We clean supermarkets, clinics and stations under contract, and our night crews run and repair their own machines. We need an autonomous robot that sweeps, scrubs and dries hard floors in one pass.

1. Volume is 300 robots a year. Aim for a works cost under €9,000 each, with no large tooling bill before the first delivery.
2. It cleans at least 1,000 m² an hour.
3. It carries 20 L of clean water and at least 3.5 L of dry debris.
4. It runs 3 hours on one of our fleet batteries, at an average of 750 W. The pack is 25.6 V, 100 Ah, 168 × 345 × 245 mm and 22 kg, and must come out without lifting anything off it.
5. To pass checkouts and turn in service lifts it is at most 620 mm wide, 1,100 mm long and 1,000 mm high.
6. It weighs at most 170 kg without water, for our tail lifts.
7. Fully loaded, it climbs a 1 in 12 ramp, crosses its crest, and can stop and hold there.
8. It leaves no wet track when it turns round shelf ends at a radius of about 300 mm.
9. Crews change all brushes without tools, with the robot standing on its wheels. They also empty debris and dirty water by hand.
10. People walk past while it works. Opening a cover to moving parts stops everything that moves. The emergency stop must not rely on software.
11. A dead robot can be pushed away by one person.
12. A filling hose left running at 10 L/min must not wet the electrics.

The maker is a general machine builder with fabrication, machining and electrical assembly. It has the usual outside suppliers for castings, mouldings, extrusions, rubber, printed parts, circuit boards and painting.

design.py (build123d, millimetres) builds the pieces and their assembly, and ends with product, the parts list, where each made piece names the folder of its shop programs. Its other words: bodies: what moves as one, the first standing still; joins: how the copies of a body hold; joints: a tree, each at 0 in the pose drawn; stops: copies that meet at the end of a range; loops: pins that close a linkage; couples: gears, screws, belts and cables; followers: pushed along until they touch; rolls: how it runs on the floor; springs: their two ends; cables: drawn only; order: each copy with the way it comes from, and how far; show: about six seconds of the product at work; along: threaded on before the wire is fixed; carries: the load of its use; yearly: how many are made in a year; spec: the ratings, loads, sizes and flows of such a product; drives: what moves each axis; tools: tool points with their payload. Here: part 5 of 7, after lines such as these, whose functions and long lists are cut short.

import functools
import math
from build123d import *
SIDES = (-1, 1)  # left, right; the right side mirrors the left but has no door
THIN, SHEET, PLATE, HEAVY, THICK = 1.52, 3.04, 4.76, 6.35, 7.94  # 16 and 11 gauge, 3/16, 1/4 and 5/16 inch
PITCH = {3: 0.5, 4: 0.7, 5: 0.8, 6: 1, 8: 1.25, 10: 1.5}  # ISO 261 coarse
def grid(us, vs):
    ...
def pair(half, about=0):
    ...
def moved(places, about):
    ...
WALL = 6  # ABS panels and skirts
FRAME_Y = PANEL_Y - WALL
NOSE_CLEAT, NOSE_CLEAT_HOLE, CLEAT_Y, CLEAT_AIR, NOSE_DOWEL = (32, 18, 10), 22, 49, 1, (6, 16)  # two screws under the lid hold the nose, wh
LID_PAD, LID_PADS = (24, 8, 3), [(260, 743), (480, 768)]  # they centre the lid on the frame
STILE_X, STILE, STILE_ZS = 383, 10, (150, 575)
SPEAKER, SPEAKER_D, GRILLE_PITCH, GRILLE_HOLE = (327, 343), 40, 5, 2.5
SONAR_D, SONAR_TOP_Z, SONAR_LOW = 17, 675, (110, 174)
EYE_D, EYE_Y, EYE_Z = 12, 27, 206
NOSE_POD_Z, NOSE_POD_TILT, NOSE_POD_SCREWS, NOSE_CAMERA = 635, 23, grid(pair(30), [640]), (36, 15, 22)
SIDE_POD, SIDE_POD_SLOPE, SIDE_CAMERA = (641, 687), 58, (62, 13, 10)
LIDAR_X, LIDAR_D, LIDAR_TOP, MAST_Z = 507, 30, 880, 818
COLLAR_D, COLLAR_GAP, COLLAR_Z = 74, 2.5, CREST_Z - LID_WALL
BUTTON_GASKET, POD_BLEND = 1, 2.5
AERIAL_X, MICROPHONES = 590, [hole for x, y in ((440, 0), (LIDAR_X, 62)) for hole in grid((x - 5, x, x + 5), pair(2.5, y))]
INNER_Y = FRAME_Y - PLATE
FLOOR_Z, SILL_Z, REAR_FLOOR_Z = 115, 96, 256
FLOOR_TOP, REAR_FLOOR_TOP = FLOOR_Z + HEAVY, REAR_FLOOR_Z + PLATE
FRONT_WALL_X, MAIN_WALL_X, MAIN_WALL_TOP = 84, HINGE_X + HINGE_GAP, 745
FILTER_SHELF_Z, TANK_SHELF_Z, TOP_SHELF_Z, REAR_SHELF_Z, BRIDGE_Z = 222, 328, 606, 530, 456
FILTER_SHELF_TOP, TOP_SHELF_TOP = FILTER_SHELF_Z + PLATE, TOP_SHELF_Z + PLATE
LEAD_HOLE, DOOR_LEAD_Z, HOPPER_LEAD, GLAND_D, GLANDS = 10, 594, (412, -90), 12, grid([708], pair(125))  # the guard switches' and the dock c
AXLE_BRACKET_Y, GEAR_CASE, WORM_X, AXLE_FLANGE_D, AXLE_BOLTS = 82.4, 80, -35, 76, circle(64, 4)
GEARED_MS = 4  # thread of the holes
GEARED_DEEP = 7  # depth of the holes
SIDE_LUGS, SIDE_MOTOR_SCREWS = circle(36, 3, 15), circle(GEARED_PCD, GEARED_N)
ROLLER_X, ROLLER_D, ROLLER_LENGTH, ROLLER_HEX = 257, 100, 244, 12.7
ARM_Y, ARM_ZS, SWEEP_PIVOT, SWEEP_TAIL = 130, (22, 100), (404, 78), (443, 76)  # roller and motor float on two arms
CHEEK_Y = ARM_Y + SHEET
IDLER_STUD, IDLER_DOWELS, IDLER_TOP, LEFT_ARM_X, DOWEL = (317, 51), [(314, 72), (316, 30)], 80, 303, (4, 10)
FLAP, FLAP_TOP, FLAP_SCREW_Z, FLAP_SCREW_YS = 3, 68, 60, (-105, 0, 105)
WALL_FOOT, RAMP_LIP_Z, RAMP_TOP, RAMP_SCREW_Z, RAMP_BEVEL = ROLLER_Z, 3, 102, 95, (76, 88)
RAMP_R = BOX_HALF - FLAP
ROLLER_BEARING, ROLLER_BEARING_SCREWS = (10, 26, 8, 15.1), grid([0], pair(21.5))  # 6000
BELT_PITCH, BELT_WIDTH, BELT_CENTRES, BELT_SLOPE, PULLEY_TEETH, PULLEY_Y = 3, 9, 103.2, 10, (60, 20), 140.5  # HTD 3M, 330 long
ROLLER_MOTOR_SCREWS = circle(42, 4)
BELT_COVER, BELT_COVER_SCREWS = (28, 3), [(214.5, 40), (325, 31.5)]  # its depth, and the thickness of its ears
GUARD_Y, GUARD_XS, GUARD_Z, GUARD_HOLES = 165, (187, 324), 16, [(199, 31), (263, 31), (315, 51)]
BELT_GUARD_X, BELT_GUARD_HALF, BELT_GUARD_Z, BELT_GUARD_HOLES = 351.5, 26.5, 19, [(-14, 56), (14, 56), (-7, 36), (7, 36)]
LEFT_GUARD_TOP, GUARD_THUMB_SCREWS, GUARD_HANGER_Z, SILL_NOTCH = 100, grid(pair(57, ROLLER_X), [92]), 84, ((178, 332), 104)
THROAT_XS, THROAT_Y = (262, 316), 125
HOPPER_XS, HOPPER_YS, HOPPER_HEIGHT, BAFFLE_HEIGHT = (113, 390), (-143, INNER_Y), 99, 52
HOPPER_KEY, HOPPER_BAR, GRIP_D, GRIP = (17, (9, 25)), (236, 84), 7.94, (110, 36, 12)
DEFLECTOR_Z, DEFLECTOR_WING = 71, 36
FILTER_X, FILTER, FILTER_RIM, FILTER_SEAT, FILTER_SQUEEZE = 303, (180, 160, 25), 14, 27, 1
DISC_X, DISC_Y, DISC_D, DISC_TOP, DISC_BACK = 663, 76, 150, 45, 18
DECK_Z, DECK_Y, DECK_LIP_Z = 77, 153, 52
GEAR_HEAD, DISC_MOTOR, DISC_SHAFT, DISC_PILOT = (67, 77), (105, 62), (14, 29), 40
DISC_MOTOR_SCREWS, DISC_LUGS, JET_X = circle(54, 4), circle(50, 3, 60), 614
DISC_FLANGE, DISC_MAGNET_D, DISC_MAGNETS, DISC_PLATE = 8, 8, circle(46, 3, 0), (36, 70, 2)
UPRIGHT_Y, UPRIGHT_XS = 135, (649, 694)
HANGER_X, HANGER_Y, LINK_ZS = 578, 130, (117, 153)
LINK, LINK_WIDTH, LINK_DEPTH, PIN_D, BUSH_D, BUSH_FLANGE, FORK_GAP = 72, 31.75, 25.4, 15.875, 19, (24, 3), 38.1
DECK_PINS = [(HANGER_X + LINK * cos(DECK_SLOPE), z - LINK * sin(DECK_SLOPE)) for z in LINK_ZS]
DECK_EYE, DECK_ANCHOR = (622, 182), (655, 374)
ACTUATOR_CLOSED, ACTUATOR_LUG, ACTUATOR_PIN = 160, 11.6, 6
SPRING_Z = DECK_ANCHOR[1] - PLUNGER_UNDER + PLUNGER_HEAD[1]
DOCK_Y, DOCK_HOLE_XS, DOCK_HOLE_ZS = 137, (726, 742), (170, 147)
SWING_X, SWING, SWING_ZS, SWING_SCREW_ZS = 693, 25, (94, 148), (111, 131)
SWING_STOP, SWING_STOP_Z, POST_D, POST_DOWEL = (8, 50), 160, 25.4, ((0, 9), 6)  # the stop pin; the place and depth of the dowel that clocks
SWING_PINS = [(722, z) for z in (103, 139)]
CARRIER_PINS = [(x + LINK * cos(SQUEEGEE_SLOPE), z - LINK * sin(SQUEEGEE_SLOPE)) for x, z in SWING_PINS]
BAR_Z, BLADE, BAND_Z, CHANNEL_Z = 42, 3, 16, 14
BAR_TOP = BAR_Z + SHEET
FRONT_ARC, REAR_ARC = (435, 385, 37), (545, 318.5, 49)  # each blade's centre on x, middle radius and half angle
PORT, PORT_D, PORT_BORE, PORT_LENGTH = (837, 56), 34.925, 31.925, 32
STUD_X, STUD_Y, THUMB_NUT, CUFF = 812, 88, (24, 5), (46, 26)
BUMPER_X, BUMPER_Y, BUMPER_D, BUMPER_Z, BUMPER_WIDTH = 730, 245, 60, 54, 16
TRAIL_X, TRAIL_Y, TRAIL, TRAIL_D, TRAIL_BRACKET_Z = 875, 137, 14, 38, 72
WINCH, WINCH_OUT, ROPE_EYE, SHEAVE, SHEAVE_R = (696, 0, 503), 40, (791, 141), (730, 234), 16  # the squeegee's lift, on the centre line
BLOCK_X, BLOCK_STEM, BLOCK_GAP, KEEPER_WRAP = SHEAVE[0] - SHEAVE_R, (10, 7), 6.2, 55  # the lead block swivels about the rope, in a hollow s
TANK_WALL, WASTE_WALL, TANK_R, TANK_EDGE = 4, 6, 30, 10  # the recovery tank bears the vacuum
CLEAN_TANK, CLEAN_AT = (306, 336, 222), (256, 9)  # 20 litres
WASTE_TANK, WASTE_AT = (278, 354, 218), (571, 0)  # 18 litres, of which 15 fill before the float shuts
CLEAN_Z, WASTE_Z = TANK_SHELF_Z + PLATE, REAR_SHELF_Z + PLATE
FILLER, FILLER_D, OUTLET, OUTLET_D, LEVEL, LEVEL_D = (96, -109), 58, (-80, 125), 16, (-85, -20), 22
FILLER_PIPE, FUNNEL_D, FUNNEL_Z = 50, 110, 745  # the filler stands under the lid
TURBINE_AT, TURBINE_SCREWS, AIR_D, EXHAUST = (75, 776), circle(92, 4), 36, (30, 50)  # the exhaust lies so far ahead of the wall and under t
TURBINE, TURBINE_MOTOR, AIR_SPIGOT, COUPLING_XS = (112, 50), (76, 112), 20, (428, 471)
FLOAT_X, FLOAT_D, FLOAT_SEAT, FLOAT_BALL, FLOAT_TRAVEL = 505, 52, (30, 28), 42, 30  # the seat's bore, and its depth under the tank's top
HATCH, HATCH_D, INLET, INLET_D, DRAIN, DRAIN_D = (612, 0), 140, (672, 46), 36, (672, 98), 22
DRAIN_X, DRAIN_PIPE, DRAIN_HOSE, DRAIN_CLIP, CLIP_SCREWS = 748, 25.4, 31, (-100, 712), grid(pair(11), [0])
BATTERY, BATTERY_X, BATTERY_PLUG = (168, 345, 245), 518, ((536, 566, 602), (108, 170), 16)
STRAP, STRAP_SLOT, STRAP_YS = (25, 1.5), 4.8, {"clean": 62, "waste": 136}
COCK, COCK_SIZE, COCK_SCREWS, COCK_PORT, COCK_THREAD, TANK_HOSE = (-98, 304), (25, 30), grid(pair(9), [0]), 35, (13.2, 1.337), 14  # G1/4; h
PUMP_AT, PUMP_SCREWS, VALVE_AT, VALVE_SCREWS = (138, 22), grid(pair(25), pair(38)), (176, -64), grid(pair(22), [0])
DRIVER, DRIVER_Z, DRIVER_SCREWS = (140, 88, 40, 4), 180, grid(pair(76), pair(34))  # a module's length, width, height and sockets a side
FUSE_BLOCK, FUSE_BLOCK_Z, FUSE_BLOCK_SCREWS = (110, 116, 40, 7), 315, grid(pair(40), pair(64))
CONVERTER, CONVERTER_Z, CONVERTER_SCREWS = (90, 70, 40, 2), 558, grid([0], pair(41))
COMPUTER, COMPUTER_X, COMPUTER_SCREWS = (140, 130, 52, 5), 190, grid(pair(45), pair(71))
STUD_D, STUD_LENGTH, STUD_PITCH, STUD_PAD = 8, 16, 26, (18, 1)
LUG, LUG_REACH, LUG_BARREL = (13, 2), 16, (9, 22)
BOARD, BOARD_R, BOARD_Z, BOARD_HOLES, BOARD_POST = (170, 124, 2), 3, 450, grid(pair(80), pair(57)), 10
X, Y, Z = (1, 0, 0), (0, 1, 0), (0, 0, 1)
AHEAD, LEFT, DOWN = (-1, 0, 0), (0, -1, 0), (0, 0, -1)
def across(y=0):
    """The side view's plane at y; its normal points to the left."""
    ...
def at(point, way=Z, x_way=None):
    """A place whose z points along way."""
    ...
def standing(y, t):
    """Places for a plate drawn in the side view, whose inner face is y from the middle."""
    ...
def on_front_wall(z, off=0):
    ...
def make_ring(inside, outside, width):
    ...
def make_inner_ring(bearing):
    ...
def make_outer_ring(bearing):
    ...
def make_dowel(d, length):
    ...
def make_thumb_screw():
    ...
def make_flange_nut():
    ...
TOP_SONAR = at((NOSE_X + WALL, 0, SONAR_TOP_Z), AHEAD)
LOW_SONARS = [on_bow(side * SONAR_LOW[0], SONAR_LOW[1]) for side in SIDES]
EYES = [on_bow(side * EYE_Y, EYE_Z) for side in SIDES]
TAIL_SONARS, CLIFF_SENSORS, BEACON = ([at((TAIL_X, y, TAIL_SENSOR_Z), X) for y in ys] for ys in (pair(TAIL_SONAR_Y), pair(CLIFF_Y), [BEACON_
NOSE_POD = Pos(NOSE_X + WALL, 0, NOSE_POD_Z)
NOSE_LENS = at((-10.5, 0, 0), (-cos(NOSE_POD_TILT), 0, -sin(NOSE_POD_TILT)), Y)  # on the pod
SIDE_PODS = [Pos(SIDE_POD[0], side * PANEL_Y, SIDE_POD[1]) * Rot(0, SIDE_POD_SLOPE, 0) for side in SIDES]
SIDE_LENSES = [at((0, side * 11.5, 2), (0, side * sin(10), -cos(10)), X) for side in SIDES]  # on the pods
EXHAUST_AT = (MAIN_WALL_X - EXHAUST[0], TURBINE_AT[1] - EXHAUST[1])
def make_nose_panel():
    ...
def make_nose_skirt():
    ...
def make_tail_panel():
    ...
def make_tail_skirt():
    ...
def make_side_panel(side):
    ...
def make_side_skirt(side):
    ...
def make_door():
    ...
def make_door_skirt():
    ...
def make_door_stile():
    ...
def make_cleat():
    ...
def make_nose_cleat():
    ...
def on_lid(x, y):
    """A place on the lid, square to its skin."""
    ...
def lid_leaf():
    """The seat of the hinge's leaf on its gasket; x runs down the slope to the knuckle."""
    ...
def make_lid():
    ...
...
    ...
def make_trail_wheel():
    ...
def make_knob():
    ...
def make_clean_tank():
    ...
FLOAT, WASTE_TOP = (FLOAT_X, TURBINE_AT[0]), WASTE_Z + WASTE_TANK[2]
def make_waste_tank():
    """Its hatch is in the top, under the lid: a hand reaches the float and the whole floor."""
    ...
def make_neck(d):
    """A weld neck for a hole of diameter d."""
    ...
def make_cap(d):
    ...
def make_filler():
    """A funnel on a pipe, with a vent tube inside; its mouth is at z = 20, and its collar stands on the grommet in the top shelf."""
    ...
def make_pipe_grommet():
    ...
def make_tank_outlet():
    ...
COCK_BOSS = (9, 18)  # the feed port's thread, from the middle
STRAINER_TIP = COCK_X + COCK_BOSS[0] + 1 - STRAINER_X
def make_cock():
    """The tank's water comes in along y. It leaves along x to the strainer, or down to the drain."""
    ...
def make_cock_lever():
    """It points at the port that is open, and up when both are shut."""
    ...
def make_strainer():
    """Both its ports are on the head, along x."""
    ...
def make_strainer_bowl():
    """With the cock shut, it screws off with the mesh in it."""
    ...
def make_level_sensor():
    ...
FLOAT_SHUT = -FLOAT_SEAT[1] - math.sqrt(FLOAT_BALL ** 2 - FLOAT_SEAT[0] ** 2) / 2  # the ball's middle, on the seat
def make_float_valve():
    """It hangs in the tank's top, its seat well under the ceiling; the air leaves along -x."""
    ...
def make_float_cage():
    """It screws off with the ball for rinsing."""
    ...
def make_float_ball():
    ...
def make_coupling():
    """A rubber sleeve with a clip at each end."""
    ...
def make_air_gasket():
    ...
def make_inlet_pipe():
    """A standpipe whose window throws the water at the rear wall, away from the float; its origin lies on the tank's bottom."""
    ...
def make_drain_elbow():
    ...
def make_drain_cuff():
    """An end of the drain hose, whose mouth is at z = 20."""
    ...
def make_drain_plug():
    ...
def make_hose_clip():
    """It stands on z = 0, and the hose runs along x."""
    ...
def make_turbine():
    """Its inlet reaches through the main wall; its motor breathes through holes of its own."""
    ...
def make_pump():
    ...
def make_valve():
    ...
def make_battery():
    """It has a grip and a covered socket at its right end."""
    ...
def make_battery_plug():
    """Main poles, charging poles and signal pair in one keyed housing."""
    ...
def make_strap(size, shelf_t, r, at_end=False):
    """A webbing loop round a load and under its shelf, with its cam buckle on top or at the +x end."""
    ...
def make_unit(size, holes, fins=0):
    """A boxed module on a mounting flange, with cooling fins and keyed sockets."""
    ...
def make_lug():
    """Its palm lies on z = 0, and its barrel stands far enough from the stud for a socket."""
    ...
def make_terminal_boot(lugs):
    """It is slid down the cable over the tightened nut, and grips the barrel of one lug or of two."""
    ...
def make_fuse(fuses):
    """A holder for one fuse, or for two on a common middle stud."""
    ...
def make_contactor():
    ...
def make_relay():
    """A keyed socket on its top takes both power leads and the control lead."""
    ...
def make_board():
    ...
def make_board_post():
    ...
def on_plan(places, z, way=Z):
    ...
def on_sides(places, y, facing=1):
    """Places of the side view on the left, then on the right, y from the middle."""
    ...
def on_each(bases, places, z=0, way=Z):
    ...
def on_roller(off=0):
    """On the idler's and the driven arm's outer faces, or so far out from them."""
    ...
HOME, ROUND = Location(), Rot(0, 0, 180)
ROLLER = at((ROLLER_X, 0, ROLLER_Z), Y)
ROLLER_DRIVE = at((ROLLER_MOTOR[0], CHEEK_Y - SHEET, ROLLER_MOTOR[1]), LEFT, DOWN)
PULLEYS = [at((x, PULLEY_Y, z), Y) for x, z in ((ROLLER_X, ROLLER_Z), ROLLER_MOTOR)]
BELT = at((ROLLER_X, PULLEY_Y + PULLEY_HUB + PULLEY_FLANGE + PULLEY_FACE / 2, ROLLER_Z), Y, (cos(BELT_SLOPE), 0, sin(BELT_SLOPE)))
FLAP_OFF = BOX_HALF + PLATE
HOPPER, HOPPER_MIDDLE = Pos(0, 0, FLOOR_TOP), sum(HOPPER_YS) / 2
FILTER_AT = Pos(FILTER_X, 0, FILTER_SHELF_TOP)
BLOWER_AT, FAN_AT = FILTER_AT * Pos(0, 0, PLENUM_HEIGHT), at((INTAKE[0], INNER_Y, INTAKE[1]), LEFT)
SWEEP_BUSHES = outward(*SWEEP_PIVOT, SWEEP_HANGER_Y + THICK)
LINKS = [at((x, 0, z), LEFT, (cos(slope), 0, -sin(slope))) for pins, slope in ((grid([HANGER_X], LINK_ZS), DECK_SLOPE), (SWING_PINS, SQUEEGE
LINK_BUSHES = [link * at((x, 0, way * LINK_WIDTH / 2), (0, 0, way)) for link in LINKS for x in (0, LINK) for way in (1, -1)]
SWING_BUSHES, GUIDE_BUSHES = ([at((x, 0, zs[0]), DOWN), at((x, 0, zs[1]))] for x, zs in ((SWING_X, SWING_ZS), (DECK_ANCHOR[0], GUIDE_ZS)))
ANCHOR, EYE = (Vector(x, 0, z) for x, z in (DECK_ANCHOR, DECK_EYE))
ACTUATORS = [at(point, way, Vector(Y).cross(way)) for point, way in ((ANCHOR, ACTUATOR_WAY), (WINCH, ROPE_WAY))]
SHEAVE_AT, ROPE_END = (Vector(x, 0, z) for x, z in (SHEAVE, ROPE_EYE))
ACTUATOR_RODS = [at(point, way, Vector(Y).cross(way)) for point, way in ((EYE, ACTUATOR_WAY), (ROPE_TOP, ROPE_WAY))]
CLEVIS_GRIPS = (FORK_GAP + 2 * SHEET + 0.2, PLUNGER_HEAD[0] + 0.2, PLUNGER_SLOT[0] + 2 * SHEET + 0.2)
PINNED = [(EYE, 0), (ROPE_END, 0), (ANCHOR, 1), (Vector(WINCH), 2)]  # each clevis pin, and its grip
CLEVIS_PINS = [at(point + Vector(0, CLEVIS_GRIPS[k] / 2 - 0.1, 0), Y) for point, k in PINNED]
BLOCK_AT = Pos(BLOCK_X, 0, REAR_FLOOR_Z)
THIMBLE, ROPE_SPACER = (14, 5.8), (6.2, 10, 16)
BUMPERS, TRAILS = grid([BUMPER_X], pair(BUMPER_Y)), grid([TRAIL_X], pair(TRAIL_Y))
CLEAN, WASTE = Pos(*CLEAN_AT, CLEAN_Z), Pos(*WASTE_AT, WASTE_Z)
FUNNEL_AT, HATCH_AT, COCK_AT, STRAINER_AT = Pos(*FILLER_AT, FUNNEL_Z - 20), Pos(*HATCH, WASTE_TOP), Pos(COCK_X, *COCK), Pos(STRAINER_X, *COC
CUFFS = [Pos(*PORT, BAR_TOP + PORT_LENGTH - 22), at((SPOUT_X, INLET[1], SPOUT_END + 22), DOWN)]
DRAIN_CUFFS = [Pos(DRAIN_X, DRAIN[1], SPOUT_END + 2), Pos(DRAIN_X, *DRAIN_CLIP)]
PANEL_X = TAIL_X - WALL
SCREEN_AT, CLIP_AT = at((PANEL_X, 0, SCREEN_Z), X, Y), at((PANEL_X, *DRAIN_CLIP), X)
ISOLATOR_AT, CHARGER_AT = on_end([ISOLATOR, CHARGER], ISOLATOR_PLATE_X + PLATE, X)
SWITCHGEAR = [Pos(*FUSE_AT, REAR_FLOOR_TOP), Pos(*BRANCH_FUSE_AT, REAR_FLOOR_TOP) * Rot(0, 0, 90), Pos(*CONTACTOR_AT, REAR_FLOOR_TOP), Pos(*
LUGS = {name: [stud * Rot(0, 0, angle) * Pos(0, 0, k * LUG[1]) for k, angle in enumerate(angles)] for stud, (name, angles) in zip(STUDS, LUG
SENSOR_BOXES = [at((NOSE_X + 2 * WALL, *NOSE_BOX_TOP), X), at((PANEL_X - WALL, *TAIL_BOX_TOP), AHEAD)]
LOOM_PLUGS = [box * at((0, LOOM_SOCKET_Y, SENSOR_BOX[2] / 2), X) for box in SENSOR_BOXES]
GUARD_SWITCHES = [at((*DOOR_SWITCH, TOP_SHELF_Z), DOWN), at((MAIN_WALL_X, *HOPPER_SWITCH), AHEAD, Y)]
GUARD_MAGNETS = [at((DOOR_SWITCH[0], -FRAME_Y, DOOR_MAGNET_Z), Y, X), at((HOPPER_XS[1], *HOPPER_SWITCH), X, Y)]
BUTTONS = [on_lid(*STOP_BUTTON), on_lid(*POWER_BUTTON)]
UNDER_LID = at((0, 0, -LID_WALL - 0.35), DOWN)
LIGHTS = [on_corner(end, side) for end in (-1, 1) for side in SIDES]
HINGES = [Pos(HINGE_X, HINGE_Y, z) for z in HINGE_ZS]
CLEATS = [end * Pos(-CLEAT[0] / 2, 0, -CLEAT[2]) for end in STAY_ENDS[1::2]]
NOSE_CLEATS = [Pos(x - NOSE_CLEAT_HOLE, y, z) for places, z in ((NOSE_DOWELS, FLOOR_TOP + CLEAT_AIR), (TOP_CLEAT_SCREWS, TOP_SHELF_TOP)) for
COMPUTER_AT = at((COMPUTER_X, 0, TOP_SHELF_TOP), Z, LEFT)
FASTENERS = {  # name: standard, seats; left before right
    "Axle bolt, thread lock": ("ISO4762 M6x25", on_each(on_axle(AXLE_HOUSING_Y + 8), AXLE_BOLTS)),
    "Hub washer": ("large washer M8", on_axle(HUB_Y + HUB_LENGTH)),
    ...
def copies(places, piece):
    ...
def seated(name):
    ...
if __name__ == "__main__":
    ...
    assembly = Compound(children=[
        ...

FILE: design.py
        Pos(ROLLER_X, 0, 0) * ROUND * make_box_wall(FLAP_SCREW_Z),  # Box wall-1
        Pos(ROLLER_X, 0, 0) * make_box_wall(RAMP_SCREW_Z),  # Ramp wall-1
        Location(Plane.YZ.offset(ROLLER_X - FLAP_OFF - FLAP)) * make_front_flap(),  # Front flap-1
        Pos(ROLLER_X, 0, 0) * make_ramp(),  # Rear flap-1
        Pos(ROLLER_X + RAMP_R, 0, 0) * make_ramp_strip(),  # Ramp strip-1
        Location(Plane.YZ.offset(ROLLER_X - FLAP_OFF - FLAP - THIN)) * make_flap_strip(),  # Flap strip-1
        ROLLER * make_roller(),  # Sweep roller-1
        ROLLER * make_roller_shaft(),  # Roller shaft-1

        *copies(on_roller(), make_roller_housing()),  # Roller housing
        *copies(on_roller(-ROLLER_BEARING[2]), make_inner_ring(ROLLER_BEARING)),  # Roller bearing inner
        *copies(on_roller(-ROLLER_BEARING[2]), make_outer_ring(ROLLER_BEARING)),  # Roller bearing outer
        ROLLER_DRIVE * make_roller_motor(),  # Roller motor-1
        ROLLER_DRIVE * make_flat_shaft(8, 26),  # Roller motor shaft-1
        PULLEYS[0] * make_pulley(PULLEY_TEETH[0], ROLLER_BEARING[0], 33),  # Roller pulley-1
        PULLEYS[1] * make_pulley(PULLEY_TEETH[1], 8, 16),  # Motor pulley-1
        BELT * make_belt(),  # Roller belt-1
        standing(CHEEK_Y, BELT_COVER[0])[1] * make_belt_cover(),  # Belt cover-1
        HOME * make_sweep_guard(-1),  # Left sweep guard-1
        *copies(on_sides(GUARD_THUMB_SCREWS, GUARD_Y)[:2], make_thumb_screw()),  # Guard thumb screw
        HOME * make_sweep_guard(1),  # Right sweep guard-1
        *copies([Pos(BELT_GUARD_X, 0, 0) * way for way in (HOME, ROUND)], make_belt_guard()),  # Belt guard
        *copies(RAILS, make_rail()),  # Hopper rail
        HOPPER * make_hopper_body(),  # Hopper body-1
        *copies([HOPPER * Location(across(y)) for y in (HOPPER_YS[0] + THIN, HOPPER_YS[1])], make_hopper_end()),  # Hopper end
        *copies([HOPPER * Pos(x, HOPPER_MIDDLE, 0) * way for x, way in zip(THROAT_XS, (ROUND, HOME))], make_hopper_baffle()),  # Hopper baffle
        HOPPER * Pos(sum(THROAT_XS) / 2, HOPPER_MIDDLE, DEFLECTOR_Z) * Rot(0, -45, 0) * make_hopper_deflector(),  # Hopper deflector-1
        HOPPER * Pos(sum(HOPPER_XS) / 2, HOPPER_YS[0], BAFFLE_HEIGHT) * make_hopper_handle(),  # Hopper handle-1
        HOPPER * at((HOPPER_BAR[0], HOPPER_MIDDLE, HOPPER_BAR[1]), Y) * make_hopper_bar(),  # Hopper bar-1
        Pos(0, 0, FILTER_SHELF_Z) * make_hopper_seal(),  # Hopper seal-1
        FILTER_AT * Pos(0, 0, FILTER_SEAT - FILTER_SQUEEZE / 2) * make_filter(),  # Dust filter-1
        FILTER_AT * make_filter_housing(),  # Filter housing-1
        FILTER_AT * make_filter_end(),  # Filter end-1
        FILTER_AT * make_filter_seat(False),  # Lower filter seat-1
        FILTER_AT * make_filter_seat(True),  # Upper filter seat-1
        BLOWER_AT * make_blower(),  # Dust fan-1
        FAN_AT * make_fan(),  # Cooling fan-1
        HOME * make_deck(),  # Scrub deck-1
        *copies(standing(FORK_GAP / 2, SHEET), make_tower_cheek()),  # Tower cheek
        *copies([Pos(sum(UPRIGHT_XS) / 2, y, DECK_Z) * way for y, way in zip(pair(UPRIGHT_Y), (HOME, ROUND))], make_deck_upright()),  # Deck upright
        *copies(on_plan(DISCS, DECK_Z), make_disc_motor()),  # Disc motor
        *copies(on_plan(DISCS, DECK_Z), make_disc_shaft()),  # Disc motor shaft
        *copies(on_plan(DISCS, DISC_TOP), make_disc_hub()),  # Disc hub
        *copies(on_plan([place for disc in DISCS for place in moved(DISC_MAGNETS, disc)], DISC_TOP), make_disc_magnet()),  # Disc magnet
        *copies(on_plan(DISCS, 0), make_disc_brush()),  # Disc brush
        *copies(on_plan(DISCS, DISC_TOP), make_disc_plate()),  # Disc brush plate
        *copies(on_plan(JETS, DECK_Z), make_jet()),  # Water jet
        *copies(LINKS, make_link()),  # Link
        *copies([*LINK_BUSHES, *SWING_BUSHES, *GUIDE_BUSHES, *SWEEP_BUSHES], make_bush()),  # Bush
        *copies([at((x, 0, z), Y) for x, z in DECK_PINS + SWING_PINS + CARRIER_PINS], make_link_pin()),  # Link pin
        *copies([at((x, 0, z), Y) for x, z in (*grid([HANGER_X], LINK_ZS), SWEEP_PIVOT, SWEEP_TAIL)], make_cross_shaft()),  # Cross shaft
        *copies(on_sides(grid([HANGER_X], LINK_ZS), HANGER_Y, -1), make_shaft_spacer()),  # Shaft spacer
        *copies(ACTUATORS, make_actuator()),  # Lift actuator
        *copies(ACTUATOR_RODS, make_actuator_rod()),  # Actuator rod
        *copies(CLEVIS_PINS[:2], make_clevis_pin(CLEVIS_GRIPS[0])),  # Deck clevis pin
        CLEVIS_PINS[2] * make_clevis_pin(CLEVIS_GRIPS[1]),  # Plunger clevis pin-1
        CLEVIS_PINS[3] * make_clevis_pin(CLEVIS_GRIPS[2]),  # Lug clevis pin-1
        *copies([pin * Pos(0, 0, -CLEVIS_GRIPS[k] - 0.73) for pin, (_, k) in zip(CLEVIS_PINS, PINNED)], make_e_clip()),  # Pin clip
        at(SHEAVE_AT, Y) * make_sheave(),  # Rope sheave-1
        BLOCK_AT * make_block_shell(),  # Lead block shell-1
        BLOCK_AT * make_block_stem(),  # Lead block stem-1
        BLOCK_AT * Pos(0, 0, PLATE) * make_panel_nut(BLOCK_STEM[0]),  # Lead block nut-1
        at(ROPE_END, Y) * Pos(0, 0, -THIMBLE[1] / 2) * make_ring(ACTUATOR_PIN + 0.2, *THIMBLE),  # Rope thimble-1
        *copies(on_sides([ROPE_EYE], FORK_GAP / 2, -1), make_ring(*ROPE_SPACER)),  # Rope spacer
        Pos(ANCHOR) * make_plunger(),  # Spring plunger-1
        Pos(DECK_ANCHOR[0], 0, SPRING_Z) * make_deck_spring(),  # Deck spring-1
        Pos(SWING_X, 0, POST_Z) * make_swing_post(),  # Swing post-1
        at((SWING_X - POST_D / 2, 0, SWING_STOP_Z), X) * make_dowel(*SWING_STOP),  # Swing stop-1
        Pos(SWING_X, 0, 0) * Pos(*POST_DOWEL[0], REAR_FLOOR_Z - POST_DOWEL[1]) * make_dowel(*DOWEL),  # Post dowel-1
        Pos(SWING_X, 0, 0) * make_swing_block(),  # Swing block-1
        *copies(standing(FORK_GAP / 2, SHEET), make_swing_cheek()),  # Swing cheek
        Pos(0, 0, BAR_TOP) * make_carrier(),  # Squeegee carrier-1
        *copies(standing(FORK_GAP / 2, SHEET), make_carrier_cheek()),  # Carrier cheek
        Pos(0, 0, BAR_Z) * make_squeegee_bar(),  # Squeegee bar-1
        Pos(FRONT_ARC[0], 0, 0) * make_strip(True, "wall"),  # Front channel wall-1
        Pos(FRONT_ARC[0], 0, 0) * make_strip(True, "blade"),  # Front squeegee rubber-1
        Pos(FRONT_ARC[0], 0, 0) * make_band(True),  # Front band-1
        Pos(REAR_ARC[0], 0, 0) * make_strip(False, "wall"),  # Rear channel wall-1
        Pos(REAR_ARC[0], 0, 0) * make_strip(False, "blade"),  # Rear squeegee rubber-1
        Pos(REAR_ARC[0], 0, 0) * make_band(False),  # Rear band-1
        Pos(*PORT, BAR_TOP) * make_port(),  # Suction port-1
        *copies(on_plan(grid([STUD_X], pair(STUD_Y)), BAR_TOP), make_stud()),  # Squeegee stud
        *copies(on_plan(grid([STUD_X], pair(STUD_Y)), CARRIER_TOP), make_thumb_nut()),  # Carrier nut
        *copies(CUFFS, make_cuff()),  # Hose cuff
        *copies(on_plan(BUMPERS, BAR_TOP), make_bumper_sleeve()),  # Bumper sleeve
        *copies(on_plan(BUMPERS, BUMPER_Z), make_bumper_roller()),  # Bumper roller
        *copies([Pos(0, y, 0) for y in pair(TRAIL_Y)], make_trail_bracket()),  # Trail bracket
        *copies(on_plan(TRAILS, 0), make_trail_stem()),  # Trail stem
        *copies(on_plan(TRAILS, 0), make_trail_fork()),  # Trail fork
        *copies([at((x + TRAIL, y, TRAIL_D / 2), Y) for x, y in TRAILS], make_trail_wheel()),  # Trail wheel
        *copies(on_plan(TRAILS, TRAIL_BRACKET_Z), make_knob()),  # Star knob
        CLEAN * make_clean_tank(),  # Clean water tank-1
        FUNNEL_AT * make_filler(),  # Filler neck-1
        FUNNEL_AT * make_cap(FUNNEL_D - 6),  # Filler cap-1
        *copies([Pos(*FILLER_AT, z) for z in (CLEAN_Z + CLEAN_TANK[2], TOP_SHELF_TOP)], make_pipe_grommet()),  # Pipe grommet
        Pos(*OUTLET_AT, CLEAN_Z) * make_tank_outlet(),  # Tank outlet-1
        COCK_AT * make_cock(),  # Tank cock-1
        COCK_AT * make_cock_lever(),  # Cock lever-1
        STRAINER_AT * make_strainer(),  # Strainer-1
        STRAINER_AT * make_strainer_bowl(),  # Strainer bowl-1
        WASTE * make_waste_tank(),  # Recovery tank-1
        HATCH_AT * make_neck(HATCH_D),  # Hatch neck-1
        HATCH_AT * make_cap(HATCH_D),  # Hatch cap-1
        Pos(*FLOAT, WASTE_TOP) * make_float_valve(),  # Float valve-1
        Pos(*FLOAT, WASTE_TOP) * make_float_cage(),  # Float cage-1
        Pos(*FLOAT, WASTE_TOP + FLOAT_SHUT - FLOAT_TRAVEL) * make_float_ball(),  # Float ball-1
        at((COUPLING_XS[0], *TURBINE_AT), X) * make_coupling(),  # Air coupling-1
        Pos(*INLET, WASTE_Z) * make_inlet_pipe(),  # Inlet pipe-1
        Pos(*DRAIN, WASTE_Z) * make_drain_elbow(),  # Drain elbow-1
        *copies(DRAIN_CUFFS, make_drain_cuff()),  # Drain cuff
        DRAIN_CUFFS[1] * make_drain_plug(),  # Drain plug-1
        CLIP_AT * make_hose_clip(),  # Drain hose clip-1
        *copies([CLEAN * Pos(*LEVEL, CLEAN_TANK[2]), WASTE * Pos(*LEVEL, WASTE_TANK[2])], make_level_sensor()),  # Level sensor
        at((EXHAUST_AT[0], INNER_Y, EXHAUST_AT[1]), LEFT) * make_air_gasket(),  # Air gasket-1
        at((MAIN_WALL_X, *TURBINE_AT), AHEAD) * make_turbine(),  # Suction turbine-1
        Pos(*PUMP_AT, FILTER_SHELF_TOP) * make_pump(),  # Water pump-1
        Pos(*VALVE_AT, FILTER_SHELF_TOP) * make_valve(),  # Water valve-1
        *copies([CLEAN * Pos(0, y, 0) for y in pair(STRAP_YS["clean"])], make_strap(CLEAN_TANK, PLATE, TANK_EDGE)),  # Clean tank strap
        *copies([WASTE * Pos(0, y, 0) for y in pair(STRAP_YS["waste"])], make_strap(WASTE_TANK, PLATE, TANK_EDGE)),  # Recovery tank strap
        Pos(BATTERY_X, 0, REAR_FLOOR_TOP) * make_battery(),  # Battery-1
        Pos(0, 0, REAR_FLOOR_TOP + BATTERY[2]) * make_battery_plug(),  # Battery plug-1
        Pos(BATTERY_X, 0, REAR_FLOOR_TOP) * Rot(0, 0, 90) * make_strap((BATTERY[1], *BATTERY[::2]), PLATE, TANK_EDGE / 2, at_end=True),  # Battery strap-1
        SWITCHGEAR[0] * make_fuse(1),  # Main fuse-1
        SWITCHGEAR[1] * make_fuse(2),  # Branch fuse-1
        SWITCHGEAR[2] * make_contactor(),  # Contactor-1
        SWITCHGEAR[3] * make_relay(),  # Charge relay-1
        *copies([lug for lugs in LUGS.values() for lug in lugs], make_lug()),  # Cable lug
        *copies([lugs[-1] * Pos(0, 0, LUG[1]) for lugs in LUGS.values()], make_flange_nut()),  # Terminal nut
        *copies([lugs[0] for lugs in LUGS.values() if len(lugs) == 1], make_terminal_boot(1)),  # Terminal boot
        *copies([lugs[0] for lugs in LUGS.values() if len(lugs) == 2], make_terminal_boot(2)),  # Double boot
        *copies([at((sum(DOCK_HOLE_XS) / 2, y, DOCK_HOLE_ZS[0]), (0, -y, 0), X) for y in pair(DOCK_Y)], make_charge_contact()),  # Charge contact
        on_front_wall(DRIVER_Z) * make_unit(DRIVER, DRIVER_SCREWS, fins=9),  # Traction driver-1
        on_front_wall(FUSE_BLOCK_Z) * make_unit(FUSE_BLOCK, FUSE_BLOCK_SCREWS),  # Fuse block-1
        on_front_wall(CONVERTER_Z) * make_unit(CONVERTER, CONVERTER_SCREWS, fins=6),  # Converter-1
        COMPUTER_AT * make_unit(COMPUTER, COMPUTER_SCREWS, fins=11),  # Navigation computer-1
        *copies(on_each([on_front_wall(BOARD_Z)], BOARD_HOLES), make_board_post()),  # Board post
        on_front_wall(BOARD_Z, BOARD_POST) * make_board(),  # Cleaning board-1
        HOME * make_nose_panel(),  # Nose panel-1
        HOME * make_nose_skirt(),  # Nose skirt-1
        HOME * make_tail_panel(),  # Tail panel-1
        HOME * make_tail_skirt(),  # Tail skirt-1
        HOME * make_side_panel(-1),  # Left panel-1
        HOME * make_side_panel(1),  # Right panel-1
        HOME * make_side_skirt(-1),  # Left skirt-1
        HOME * make_side_skirt(1),  # Right skirt-1
        *copies(NOSE_CLEATS, make_nose_cleat()),  # Nose cleat
        *copies(CLEATS, make_cleat()),  # Cleat
        HOME * make_door(),  # Door-1
        HOME * make_door_skirt(),  # Door skirt-1
        Location(across(STILE - FRAME_Y)) * make_door_stile(),  # Door stile-1
        *copies(HINGES, make_hinge_frame_leaf()),  # Hinge frame leaf
        *copies(HINGES, make_hinge_door_leaf()),  # Hinge door leaf
        LATCH * make_latch_body(),  # Latch body-1
        LATCH * make_latch_handle(),  # Latch handle-1
        LATCH * Pos(0, 0, -CAM_DEPTH - PLATE) * make_latch_cam(),  # Latch cam-1
        at((SPEAKER[0], -FRAME_Y, SPEAKER[1]), Y) * make_speaker(),  # Speaker-1
        NOSE_POD * make_nose_pod(),  # Nose pod-1
        NOSE_POD * NOSE_LENS * make_camera(NOSE_CAMERA),  # Nose camera-1
        SIDE_PODS[0] * make_side_pod(-1),  # Left pod-1
        SIDE_PODS[1] * make_side_pod(1),  # Right pod-1
        *copies([pod * lens for pod, lens in zip(SIDE_PODS, SIDE_LENSES)], make_camera(SIDE_CAMERA)),  # Side camera
        *copies([TOP_SONAR, *LOW_SONARS, *TAIL_SONARS], make_sensor(SONAR_D + 3, SONAR_D, 22)),  # Ultrasonic sensor
        *copies(EYES, make_sensor(EYE_D, EYE_D - 2, 16)),  # Infrared eye
        *copies(CLIFF_SENSORS, make_cliff_sensor()),  # Cliff sensor
        BEACON[0] * make_sensor(EYE_D, EYE_D - 2, 16),  # Dock receiver-1
        *copies(SENSOR_BOXES, make_sensor_box()),  # Sensor box
        *copies(LOOM_PLUGS, make_loom_plug()),  # Loom plug
        *copies(GUARD_SWITCHES, make_guard_switch()),  # Guard switch
        *copies(GUARD_MAGNETS, make_guard_magnet()),  # Guard magnet
        *copies(LIGHTS, make_light()),  # Light strip
        *copies(LIGHTS, make_light_bezel()),  # Light bezel
        SCREEN_AT * make_screen(),  # Touch screen-1
        ISOLATOR_AT * make_isolator(),  # Isolator-1
        CHARGER_AT * make_charger_socket(),  # Charger socket-1
        *copies(on_sides(LID_PADS, FRAME_Y), make_lid_pad()),  # Lid pad
        HOME * make_lid(),  # Lid-1
        lid_leaf() * make_lid_leaf(),  # Lid hinge leaf-1
        lid_leaf() * make_leaf_gasket(),  # Hinge gasket-1
        HOME * make_tail_leaf(),  # Tail hinge leaf-1
        Location(Plane.YZ.offset(PANEL_X - WALL - SHEET)) * make_hinge_plate(),  # Hinge plate-1
        Pos(LIDAR_X, 0, MAST_Z) * make_lidar(),  # Lidar-1
        Pos(LIDAR_X, 0, MAST_Z) * make_lidar_dome(),  # Lidar window-1
        Pos(LIDAR_X, 0, COLLAR_Z) * make_lidar_collar(),  # Lidar collar-1
        BUTTONS[0] * make_ring(22.2, 27, BUTTON_GASKET),  # Button gasket-1
        BUTTONS[0] * Pos(0, 0, 0.8 * BUTTON_GASKET) * make_stop_button(),  # Emergency stop button-1
        BUTTONS[1] * make_power_button(),  # Power button-1
        BUTTONS[0] * UNDER_LID * make_panel_nut(22),  # Switch nut-1
        BUTTONS[1] * UNDER_LID * make_panel_nut(16),  # Button nut-1

        Pos(on_lid(AERIAL_X, 0).position) * make_aerial(),  # Aerial-1
        *seated("Axle bolt, thread lock"),  # Axle bolt, thread lock
        *seated("Hub washer"),  # Hub washer
        *seated("Hub screw, thread lock"),  # Hub screw, thread lock
        *seated("Wheel bolt, thread lock"),  # Wheel bolt, thread lock
        *seated("Castor bolt"),  # Castor bolt
        *seated("Castor nut"),  # Castor nut
        *seated("Side motor screw, thread lock"),  # Side motor screw, thread lock
        *seated("Spindle set screw, thread lock"),  # Spindle set screw, thread lock
        *seated("Side drive screw, thread lock"),  # Side drive screw, thread lock
        *seated("Box screw, thread lock"),  # Box screw, thread lock
        *seated("Arm screw, thread lock"),  # Arm screw, thread lock
        *seated("Sweep actuator screw, thread lock"),  # Sweep actuator screw, thread lock
        *seated("Flap screw, thread lock"),  # Flap screw, thread lock
        *seated("Ramp screw, thread lock"),  # Ramp screw, thread lock
        *seated("Roller housing screw, thread lock"),  # Roller housing screw, thread lock
        *seated("Roller motor screw, thread lock"),  # Roller motor screw, thread lock
        *seated("Roller set screw, thread lock"),  # Roller set screw, thread lock
        *seated("Motor set screw, thread lock"),  # Motor set screw, thread lock
        *seated("Belt cover screw, thread lock"),  # Belt cover screw, thread lock
        *seated("Guard screw, thread lock"),  # Guard screw, thread lock
        *seated("Rail screw"),  # Rail screw
        *seated("Fan washer"),  # Fan washer
        *seated("Fan screw"),  # Fan screw
        *seated("Blower screw"),  # Blower screw
        *seated("Pump screw"),  # Pump screw
        *seated("Deck pin screw, thread lock"),  # Deck pin screw, thread lock
        *seated("Hanger washer"),  # Hanger washer
        *seated("Hanger bolt, thread lock"),  # Hanger bolt, thread lock
        *seated("Disc motor screw, thread lock"),  # Disc motor screw, thread lock
        *seated("Disc washer"),  # Disc washer
        *seated("Disc hub screw, thread lock"),  # Disc hub screw, thread lock
        *seated("Disc drive screw, thread lock"),  # Disc drive screw, thread lock
        *seated("Jet nut, thread lock"),  # Jet nut, thread lock
        *seated("Plunger washer"),  # Plunger washer
        *seated("Plunger screw, thread lock"),  # Plunger screw, thread lock
        *seated("Swing cheek screw, thread lock"),  # Swing cheek screw, thread lock
        *seated("Swing pin screw, thread lock"),  # Swing pin screw, thread lock
        *seated("Carrier pin screw, thread lock"),  # Carrier pin screw, thread lock
        *seated("Post washer"),  # Post washer
        *seated("Post screw, thread lock"),  # Post screw, thread lock
        *seated("Post bolt, thread lock"),  # Post bolt, thread lock
        *seated("Front band screw"),  # Front band screw
        *seated("Rear band screw"),  # Rear band screw
        *seated("Bumper bolt"),  # Bumper bolt
        *seated("Bumper washer"),  # Bumper washer
        *seated("Bumper nut"),  # Bumper nut
        *seated("Trail nut"),  # Trail nut
        *seated("Release screw"),  # Release screw
        *seated("Contact screw"),  # Contact screw
        *seated("Switchgear screw"),  # Switchgear screw
        *seated("Isolator screw"),  # Isolator screw
        *seated("Charger socket screw"),  # Charger socket screw
        *seated("Cock screw"),  # Cock screw
        *seated("Guard switch screw, thread lock"),  # Guard switch screw, thread lock
        *seated("Guard magnet screw"),  # Guard magnet screw
        *seated("Guard magnet nut"),  # Guard magnet nut
        *seated("Clip screw"),  # Clip screw
        *seated("Tail leaf screw"),  # Tail leaf screw
        *seated("Lid leaf screw"),  # Lid leaf screw
        *seated("Lid leaf washer"),  # Lid leaf washer
        *seated("Lid leaf nut"),  # Lid leaf nut
        *seated("Mast washer"),  # Mast washer
        *seated("Mast screw"),  # Mast screw
        *seated("Turbine screw"),  # Turbine screw
        *seated("Lidar screw"),  # Lidar screw
        *seated("Collar screw"),  # Collar screw
        *seated("Module screw, thread lock"),  # Module screw, thread lock
        *seated("Computer screw"),  # Computer screw
        *seated("Board screw"),  # Board screw
        *seated("Door leaf screw"),  # Door leaf screw
        *seated("Frame leaf screw"),  # Frame leaf screw
        *seated("Latch screw"),  # Latch screw
        *seated("Cam washer"),  # Cam washer
        *seated("Cam screw, thread lock"),  # Cam screw, thread lock
        *seated("Stay washer"),  # Stay washer
        *seated("Frame stay screw"),  # Frame stay screw
        *seated("Door stay screw"),  # Door stay screw
        *seated("Lid stay screw"),  # Lid stay screw
        *seated("Nose pod screw"),  # Nose pod screw
        *seated("Side pod screw"),  # Side pod screw
        *seated("Screen screw"),  # Screen screw
        *seated("Top cleat washer"),  # Top cleat washer
        *seated("Top cleat screw"),  # Top cleat screw
        *seated("Panel screw"),  # Panel screw
        *seated("Skirt screw"),  # Skirt screw
    ])


# ================================================================ product
def made(material, finish, *names):
    return {name: {"folder": name.lower().replace(" ", "_"), "material": material, "finish": finish} for name in names}


def bought(what, material, finish, grams, threads=(), **more):
    return {"bought": what, "material": material, "finish": finish, "grams": grams, **({"threads": list(threads)} if threads else {}), **more}


def thread(d, start, end, male=False, pitch=None):
    return {"male": male, "d": d, "pitch": pitch or PITCH[d], "from": list(start), "to": list(end)}


def tapped(d, places, start, end):
    return [thread(d, (*place, start), (*place, end)) for place in places]


def stud_threads(places, face, way=1):
    return [thread(STUD_D, (*place, face + way * STUD_LENGTH), (*place, face), True) for place in places]


def n(name, *numbers):
    """Copies by number; all of a fastener if no number is given."""
    return [f"{name}-{k}" for k in numbers or (range(1, len(FASTENERS[name][1]) + 1) if name in FASTENERS else [1])]


def ones(*names):
    return [f"{name}-1" for name in names]


def of_side(k, *names):
    """The left (0) or right (1) half of the copies of fasteners, or that one copy of other pieces."""
    counts = [len(FASTENERS[name][1]) // 2 if name in FASTENERS else 1 for name in names]
    return [copy for name, count in zip(names, counts) for copy in n(name, *range(k * count + 1, (k + 1) * count + 1))]


def put(what, way, travel=60):
    return {"put": [what] if isinstance(what, str) else what, "from": list(way), "travel": travel}


def first(*what):
    return {"put": list(what)}


def group(name, *steps):
    return {"group": name, "steps": list(steps)}


def fit(name, only=None):
    """The steps that put a fastener's copies in, one for each direction."""
    standard, seats = FASTENERS[name]
    ways = {}
    for copy, seat in zip(n(name), seats):
        if only is None or copy in only:
            ways.setdefault(tuple(round(v, 4) for v in Plane(seat).z_dir), []).append(copy)
    size = standard.split()[-1]
    return [put(what, way, float(size.split("x")[1]) + 2 if "x" in size else 20) for way, what in ways.items()]


def fit_round(name, *moves):
    """The steps that bring each copy of a fastener round a corner."""
    return [{"put": [copy], "path": [list(move) for move in moves]} for copy in n(name)]


def fit_side(k, *names):
    return [step for name in names for step in fit(name, of_side(k, name))]


def fit_all(*names):
    return [step for name in names for step in fit(name)]


def out_of(place):
    return tuple(Plane(place).z_dir)


def joined(how, one, *others):
    return [[one, other, how] for other in others]


def hinge(name, on, moves, point, axis, **more):
    return {"name": name, "type": "hinge", "on": on, "moves": moves, "at": list(point), "axis": list(axis), **more}


def slide(name, on, moves, point, axis, **more):
    return {**hinge(name, on, moves, point, axis, **more), "type": "slide"}


def drive(joint, fixed, moving, rated, peak, speed, brake=False):
    return {"joint": joint, "by": [fixed, moving], "rated": rated, "peak": peak, "speed": speed, "brake": brake}


STEEL, STAINLESS, ALUMINIUM, ACETAL = "mild steel S235", "stainless steel 304", "aluminium 6061-T6", "acetal (POM)"
BLACK, RED, GREY, ANODISED = "#1c1b20 paint", "#dc3a32 paint", "#32303b paint", "#1c1b20 anodised"
TRACTION = "right-angle brushless gear motor 24 V 350 W, 15:1 worm gearbox, 200 rpm, 11 N m, hollow shaft 20, Hall sensors, encoder and 2 N m spring brake"
SIDE_MOTOR = "planetary gear motor 42 mm, 24 V, 110 rpm, 1.5 N m, shaft 12 in two ball bearings, encoder"
SWEEP_MOTOR = "brushless motor 57 mm with CAN driver, 24 V 100 W, 2250 rpm, 0.42 N m"
SCRUB_MOTOR = "brushless planetary gear motor with CAN driver, 24 V 150 W, 12:1 gearbox, 250 rpm, 4.5 N m, IP65"
ACTUATOR = "electric linear actuator 24 V, 500 N, 10 mm/s, stroke 60, self-locking, end switches and potentiometer"
SWEEP_LIFT = "foot-mounted electric linear actuator 24 V, 200 N, 3 mm/s, stroke 15, self-locking, end switches and potentiometer"
BRUSH_UNIT = "scrub disc brush 150 mm, PP tufts, steel plate for a magnetic hub"
SIDE_UNIT = "side brush 195 x 50 mm, nylon tufts, steel plate for a magnetic hub"
AXLE_UNIT, ROLLER_UNIT = "BEARING 6004-2RS", "BEARING 6000-2RS"
CASTOR_UNIT, TRAIL_UNIT = "sprung twin-wheel swivel castor 58 mm, 100 kg", "swivel castor 38 mm with M8 stem"
LID_HINGE, RELEASE_UNIT = "friction torque hinge 160 mm, 3 N m, stainless", "latching lever for two Bowden cables, with a switch"
FLOAT_UNIT, STRAINER_UNIT = "upright ball float shut-off, weld flange, screw-off cage", "in-line strainer G1/4 with hose barb and screw-off bowl"
COCK_UNIT, BLOCK_UNIT = "three-way ball cock with shut position, two 10 mm hose barbs and G1/4", "through-deck swivel lead block for 2 mm wire rope, 36 mm sheave with keeper, 3 kN"
HINGE_UNIT, LATCH_UNIT, LIDAR_UNIT = "cranked cabinet hinge 30 mm, stainless", "swing handle latch 116 x 26 with lock", "3D dome lidar 360 degrees, 12 V 7 W"
LIDAR_FLANGE = COLLAR_Z - MAST_Z

PIECES = {
    **made(STEEL, BLACK, "Front floor", "Main wall", "Lidar mast", "Front wall", "Left side frame", "Right side frame", "Filter shelf", "Tank shelf", "Top shelf", "Rear floor", "Rear shelf",
           "Lift bridge", "Post rib", "Isolator plate", "Battery stop", "Plunger guide", "Axle bracket", "Link hanger", "Sweep hanger", "Dock bracket", "Actuator lug", "Guard hanger", "Spill dam",
           "Box cheek", "Left sweep arm", "Idler cheek", "Box wall", "Ramp wall", "Box side", "Scrub deck", "Tower cheek", "Deck upright", "Swing cheek", "Squeegee carrier", "Carrier cheek", "Flap strip", "Hinge plate",
           "Filter housing", "Filter end", "Lower filter seat", "Upper filter seat"),
    **made(STEEL, GREY, "Left sweep guard", "Right sweep guard", "Belt guard"),
    **made(STAINLESS, BLACK, "Squeegee bar", "Front channel wall", "Rear channel wall", "Suction port", "Trail bracket"),
    **made(STAINLESS, "stainless steel", "Hopper body", "Hopper end", "Hopper baffle", "Hopper deflector", "Hopper handle", "Hopper bar", "Front band", "Rear band", "Latch cam", "Link pin", "Cross shaft",
           "Spring plunger", "Swing post", "Bumper sleeve", "Roller shaft", "Deck spring", "Overflow pipe"),
    **made("steel C45", "blackened steel", "Wheel shaft"),
    **made("steel C45", BLACK, "Wheel hub"),
    **made(ALUMINIUM, ANODISED, "Axle housing", "Pilot ring", "Ramp strip", "Wheel rim", "Castor block", "Brush spindle", "Roller housing", "Disc hub", "Link", "Shaft spacer", "Swing block", "Lidar collar"),
    **made(ACETAL, "black plastic", "Bush", "Bumper roller", "Hopper rail"),
    **made("rubber NR", "black rubber", "Front flap", "Rear flap"),
    **made("TPE", "black rubber", "Tyre"),
    **made("felt", "grey felt", "Hopper seal"),
    **made("rubber NR", "#c9c8d4 rubber", "Front squeegee rubber", "Rear squeegee rubber"),
    **made("foam", "black foam", "Air gasket"),
    **made("HDPE", "#e6e6e0 plastic", "Clean water tank"),
    **made("HDPE", "#55585e plastic", "Recovery tank"),
    **made("ABS", RED, "Nose panel", "Tail panel", "Left panel", "Right panel", "Door"),
    **made("ABS", "#dc3a32 plastic", "Light bezel"),
    **made("ABS", GREY, "Nose skirt", "Tail skirt", "Left skirt", "Right skirt", "Door skirt"),
    **made("ABS", "black plastic", "Cleat", "Nose cleat", "Door stile"),
    **made("ABS", "#222127 gloss paint", "Lid"),
    **made("PA12", RED, "Nose pod", "Left pod", "Right pod"),
    **made("PA12", "black plastic", "Belt cover"),
    **made("FR4", "green", "Cleaning board"),
    **{name: {"bought": standard, "material": STAINLESS, "finish": "stainless steel" if "band" in name else "blackened steel"} for name, (standard, _) in FASTENERS.items()},
    "Grommet": bought("oval edge grommet 80 x 24 for 5 mm", "rubber EPDM", "black rubber", 5),
    "Lead grommet": bought("round grommet for a 10 mm hole in 5 mm", "rubber EPDM", "black rubber", 0.6),
    "Hose bush": bought("push-in flanged bush for an 18 mm hole in 5 mm", "rubber EPDM", "black rubber", 1),
    "Cable gland": bought("cable gland M12 x 1.5 with 10 mm of thread, IP68", "PA6", "black plastic", 4.5, [thread(GLAND_D, (0, 0, -10), (0, 0, 0), True, 1.5)]),
    "Gland nut": bought("gland locknut M12 x 1.5", "PA6-GF30", "black plastic", 1, [thread(GLAND_D, (0, 0, 0), (0, 0, 4), False, 1.5)]),
    **{name: bought(f"hardened dowel pin {d} m6 x {length}, steel, ISO 8734", "bearing steel 100Cr6", "steel", grams)
       for name, (d, length), grams in (("Idler dowel", DOWEL, 1), ("Post dowel", DOWEL, 1), ("Nose dowel", NOSE_DOWEL, 3.5), ("Swing stop", SWING_STOP, 20))},
    "Idler stud": {"bought": "STUD M5x15"}, "Idler nut": {"bought": "DIN466 M5", "material": STAINLESS, "finish": "stainless steel"},
    "Guard thumb screw": bought("knurled thumb screw M4 x 8, with collar, head 16 x 9.5", STAINLESS, "stainless steel", 8.4, [thread(4, (0, 0, -8), (0, 0, 0), True)]),
    "Traction motor": bought(TRACTION, "aluminium and steel", BLACK, 3400,
                             [thread(6, (x, side * GEAR_CASE / 2, z), (x, side * (GEAR_CASE / 2 - 12), z)) for x, z in AXLE_BOLTS for side in SIDES]),
    "Traction output": bought(TRACTION, "steel C45", "steel", 240),
    "Axle bearing inner": bought(AXLE_UNIT, "bearing steel 100Cr6", "steel", 24), "Axle bearing outer": bought(AXLE_UNIT, "bearing steel 100Cr6", "steel", 45),
    "Roller bearing inner": bought(ROLLER_UNIT, "bearing steel 100Cr6", "steel", 6), "Roller bearing outer": bought(ROLLER_UNIT, "bearing steel 100Cr6", "steel", 13),
    "Axle seal": bought("shaft seal 20 x 35 x 7, NBR", "rubber NBR", "black rubber", 8),
    "Gear key": bought("parallel key 6 x 6 x 32", "steel C45", "steel", 9), "Hub key": bought("parallel key 6 x 6 x 32", "steel C45", "steel", 9),
    "Castor plate": bought(CASTOR_UNIT, "steel", BLACK, 260), "Castor fork": bought(CASTOR_UNIT, "steel", BLACK, 520), "Castor wheel": bought(CASTOR_UNIT, "polyurethane", "black rubber", 130),
    "Side brush gearbox": bought(SIDE_MOTOR, "steel and zinc", "steel", 290, tapped(GEARED_MS, SIDE_MOTOR_SCREWS, 0, -GEARED_DEEP)),
    "Side brush motor": bought(SIDE_MOTOR, "zinc steel", "grey zinc steel", 280), "Side brush motor shaft": bought(SIDE_MOTOR, "steel C45", "steel", 28),
    "Side brush": bought(SIDE_UNIT, "PA6", "black plastic", 130), "Side brush plate": bought(SIDE_UNIT, "steel", "zinc steel", 22),
    "Side magnet": {"bought": f"MAGNET {DISC_MAGNET_D}x{DISC_FLANGE}"},
    "Sweep roller": bought("roller brush 100 x 244, nylon tufts, hexagon bore", "PP", "#3a3a40 plastic", 460),
    "Sweep actuator": bought(SWEEP_LIFT, "aluminium and steel", "aluminium", 260), "Sweep actuator rod": bought(SWEEP_LIFT, "stainless steel", "stainless steel", 40),
    "Brake release base": bought(RELEASE_UNIT, "zinc", BLACK, 110, tapped(4, grid(DOCK_HOLE_XS, DOCK_HOLE_ZS[1:]), 0, -9)), "Brake release lever": bought(RELEASE_UNIT, "zinc", RED, 70),
    "Roller motor": bought(SWEEP_MOTOR, "aluminium and steel", BLACK, 1050, tapped(4, ROLLER_MOTOR_SCREWS, 0, 9)), "Roller motor shaft": bought(SWEEP_MOTOR, "steel C45", "steel", 13),
    "Roller pulley": bought("timing pulley HTD 3M, 60 teeth, 9 mm belt, bore 10", "aluminium 6061", "aluminium", 99, [thread(4, (-16.5, 0, PULLEY_HUB / 2), (-5, 0, PULLEY_HUB / 2))]),
    "Motor pulley": bought("timing pulley HTD 3M, 20 teeth, 9 mm belt, bore 8", "aluminium 6061", "aluminium", 10, [thread(4, (-8, 0, PULLEY_HUB / 2), (-4, 0, PULLEY_HUB / 2))]),
    "Roller belt": bought("timing belt HTD 3M, 3 mm pitch, 9 wide, endless, 330 long", "rubber", "black rubber", 6, flexible=True),
    "Dust filter": bought("pleated panel filter 180 x 160 x 25 with pull tab", "polyester felt in a foam frame", "#e8e4d8 plastic", 110),
    "Dust fan": bought("centrifugal blower 120 x 32, 24 V 12 W, 350 Pa", "PBT-GF30", "black plastic", 230),
    "Cooling fan": bought("fan 92 x 25 with finger guard, 12 V 4 W", "PBT-GF30", "black plastic", 100),
    "Disc motor": bought(SCRUB_MOTOR, "aluminium and steel", BLACK, 3600, tapped(5, DISC_MOTOR_SCREWS, 0, 12)),
    "Disc motor shaft": bought(SCRUB_MOTOR, "stainless steel", "stainless steel", 70, tapped(5, [(0, 0)], -DISC_SHAFT[1], 14 - DISC_SHAFT[1])),
    "Disc brush": bought(BRUSH_UNIT, "PP", "black plastic", 270), "Disc brush plate": bought(BRUSH_UNIT, "steel", "zinc steel", 46),
    "Disc magnet": {"bought": f"MAGNET {DISC_MAGNET_D}x{DISC_FLANGE}"},
    "Water jet": bought("metering nipple M6 for 6 mm hose, orifice 1 mm", "stainless steel", "stainless steel", 8, [thread(6, (0, 0, 0), (0, 0, -10), True)]),
    "Lift actuator": bought(ACTUATOR, "aluminium and steel", "aluminium", 540), "Actuator rod": bought(ACTUATOR, "steel C45", "chrome", 120),
    "Deck clevis pin": bought("grooved clevis pin 6 x 47, hardened", "stainless steel 420", "stainless steel", 12),
    "Plunger clevis pin": bought("grooved clevis pin 6 x 28, hardened", "stainless steel 420", "stainless steel", 8),
    "Lug clevis pin": bought("grooved clevis pin 6 x 21, hardened", "stainless steel 420", "stainless steel", 6),
    "Pin clip": {"bought": "DIN6799 5"},
    "Rope sheave": bought(BLOCK_UNIT, "stainless steel", "stainless steel", 36), "Lead block shell": bought(BLOCK_UNIT, "stainless steel", "stainless steel", 46),
    "Lead block stem": bought(BLOCK_UNIT, "stainless steel", "stainless steel", 6, [thread(BLOCK_STEM[0], (0, 0, 10), (0, 0, 2), True, 1)]),
    "Lead block nut": bought("thin nut M10 x 1 with thread lock", "stainless steel", "stainless steel", 3, [thread(BLOCK_STEM[0], (0, 0, 0), (0, 0, 4), False, 1)]),
    "Rope thimble": bought("solid thimble for 2 mm wire rope", "stainless steel", "stainless steel", 5), "Rope spacer": bought("spacer 6.2 x 10 x 16", "PA6", "black plastic", 1),
    "Carrier nut": bought("flat knurled thumb nut M6, DIN 466", "stainless steel", BLACK, 16, tapped(6, [(0, 0)], 0, THUMB_NUT[1])),
    "Hose cuff": bought("hose cuff 35 mm with clip", "rubber EPDM", "black rubber", 30),
    "Squeegee stud": bought("weld stud M6 x 25, stainless", STAINLESS, BLACK, 6, [thread(6, (0, 0, 25), (0, 0, 1), True)]),
    "Trail stem": bought(TRAIL_UNIT, "stainless steel", BLACK, 24, [thread(8, (0, 0, 85), (0, 0, 57), True)]),
    "Trail fork": bought(TRAIL_UNIT, "stainless steel", BLACK, 66), "Trail wheel": bought(TRAIL_UNIT, "polyurethane", "black rubber", 18),
    "Star knob": bought("star knob 36 mm, M8 through", "PA6-GF30", "black plastic", 18, tapped(8, [(0, 0)], 0, 18)),
    "Filler neck": bought("funnel filler neck 110 mm on a 50 mm pipe, with vent tube", "HDPE", "black plastic", 130, [thread(FUNNEL_D, (0, 0, 20), (0, 0, 4), True, 4)]),
    "Filler cap": bought("vented tank cap 110 mm with gasket", "PP", "blue plastic", 70, [thread(FUNNEL_D, (0, 0, 6), (0, 0, 20), False, 4)]),
    "Pipe grommet": bought("tank grommet for 50 mm pipe", "rubber EPDM", "black rubber", 12),
    "Hatch neck": bought("spin-weld tank neck 146 mm", "HDPE", "black plastic", 80, [thread(HATCH_D + 6, (0, 0, 20), (0, 0, 4), True, 4)]),
    "Hatch cap": bought("tank cap 146 mm with gasket", "PP", "black plastic", 110, [thread(HATCH_D + 6, (0, 0, 6), (0, 0, 20), False, 4)]),
    "Tank outlet": bought("spin-weld tank outlet with elbow for 10 mm hose", "HDPE", "black plastic", 8),
    "Tank cock": bought(COCK_UNIT, "PP", "white plastic", 32, [thread(COCK_THREAD[0], (COCK_BOSS[1], 0, 0), (COCK_BOSS[0], 0, 0), False, COCK_THREAD[1]),
                                                               *[thread(4, (-COCK_SIZE[0] / 2, y, z), (7 - COCK_SIZE[0] / 2, y, z)) for y, z in COCK_SCREWS]]),
    "Cock lever": bought(COCK_UNIT, "PP", "blue plastic", 4),
    "Strainer": bought(STRAINER_UNIT, "PP", "black plastic", 16, [thread(24, (0, 0, -18), (0, 0, -8), True, 2), thread(COCK_THREAD[0], (STRAINER_TIP, 0, 0), (STRAINER_TIP + 10, 0, 0), True, COCK_THREAD[1])]),
    "Strainer bowl": bought(STRAINER_UNIT, "PP", "white plastic", 12, [thread(24, (0, 0, -8), (0, 0, -18), False, 2)]),
    "Float valve": bought(FLOAT_UNIT, "HDPE", "white plastic", 55, [thread(46, (0, 0, -FLOAT_SEAT[1]), (0, 0, 10 - FLOAT_SEAT[1]), True, 2)]),
    "Float cage": bought(FLOAT_UNIT, "PP", "white plastic", 22, [thread(46, (0, 0, 10 - FLOAT_SEAT[1]), (0, 0, -FLOAT_SEAT[1]), False, 2)]),
    "Float ball": bought(FLOAT_UNIT, "PP", "white plastic", 12),
    "Air coupling": bought("flexible coupling 36 mm with two clips", "rubber EPDM", "black rubber", 55),
    "Inlet pipe": bought("standpipe with deflector head and hose elbow 35 mm, weld flange", "HDPE", "black plastic", 110),
    "Drain elbow": bought("tank outlet with hose elbow 1 inch, weld flange", "HDPE", "black plastic", 30),
    "Drain cuff": bought("hose cuff 1 inch with clip", "rubber EPDM", "black rubber", 22),
    "Drain plug": bought("expanding drain hose plug 1 inch", "PP", "yellow plastic", 14),
    "Drain hose clip": bought("snap clip for 34 mm pipe", "PP", "black plastic", 12, tapped(4, [(z, y) for y, z in CLIP_SCREWS], 0, 7)),
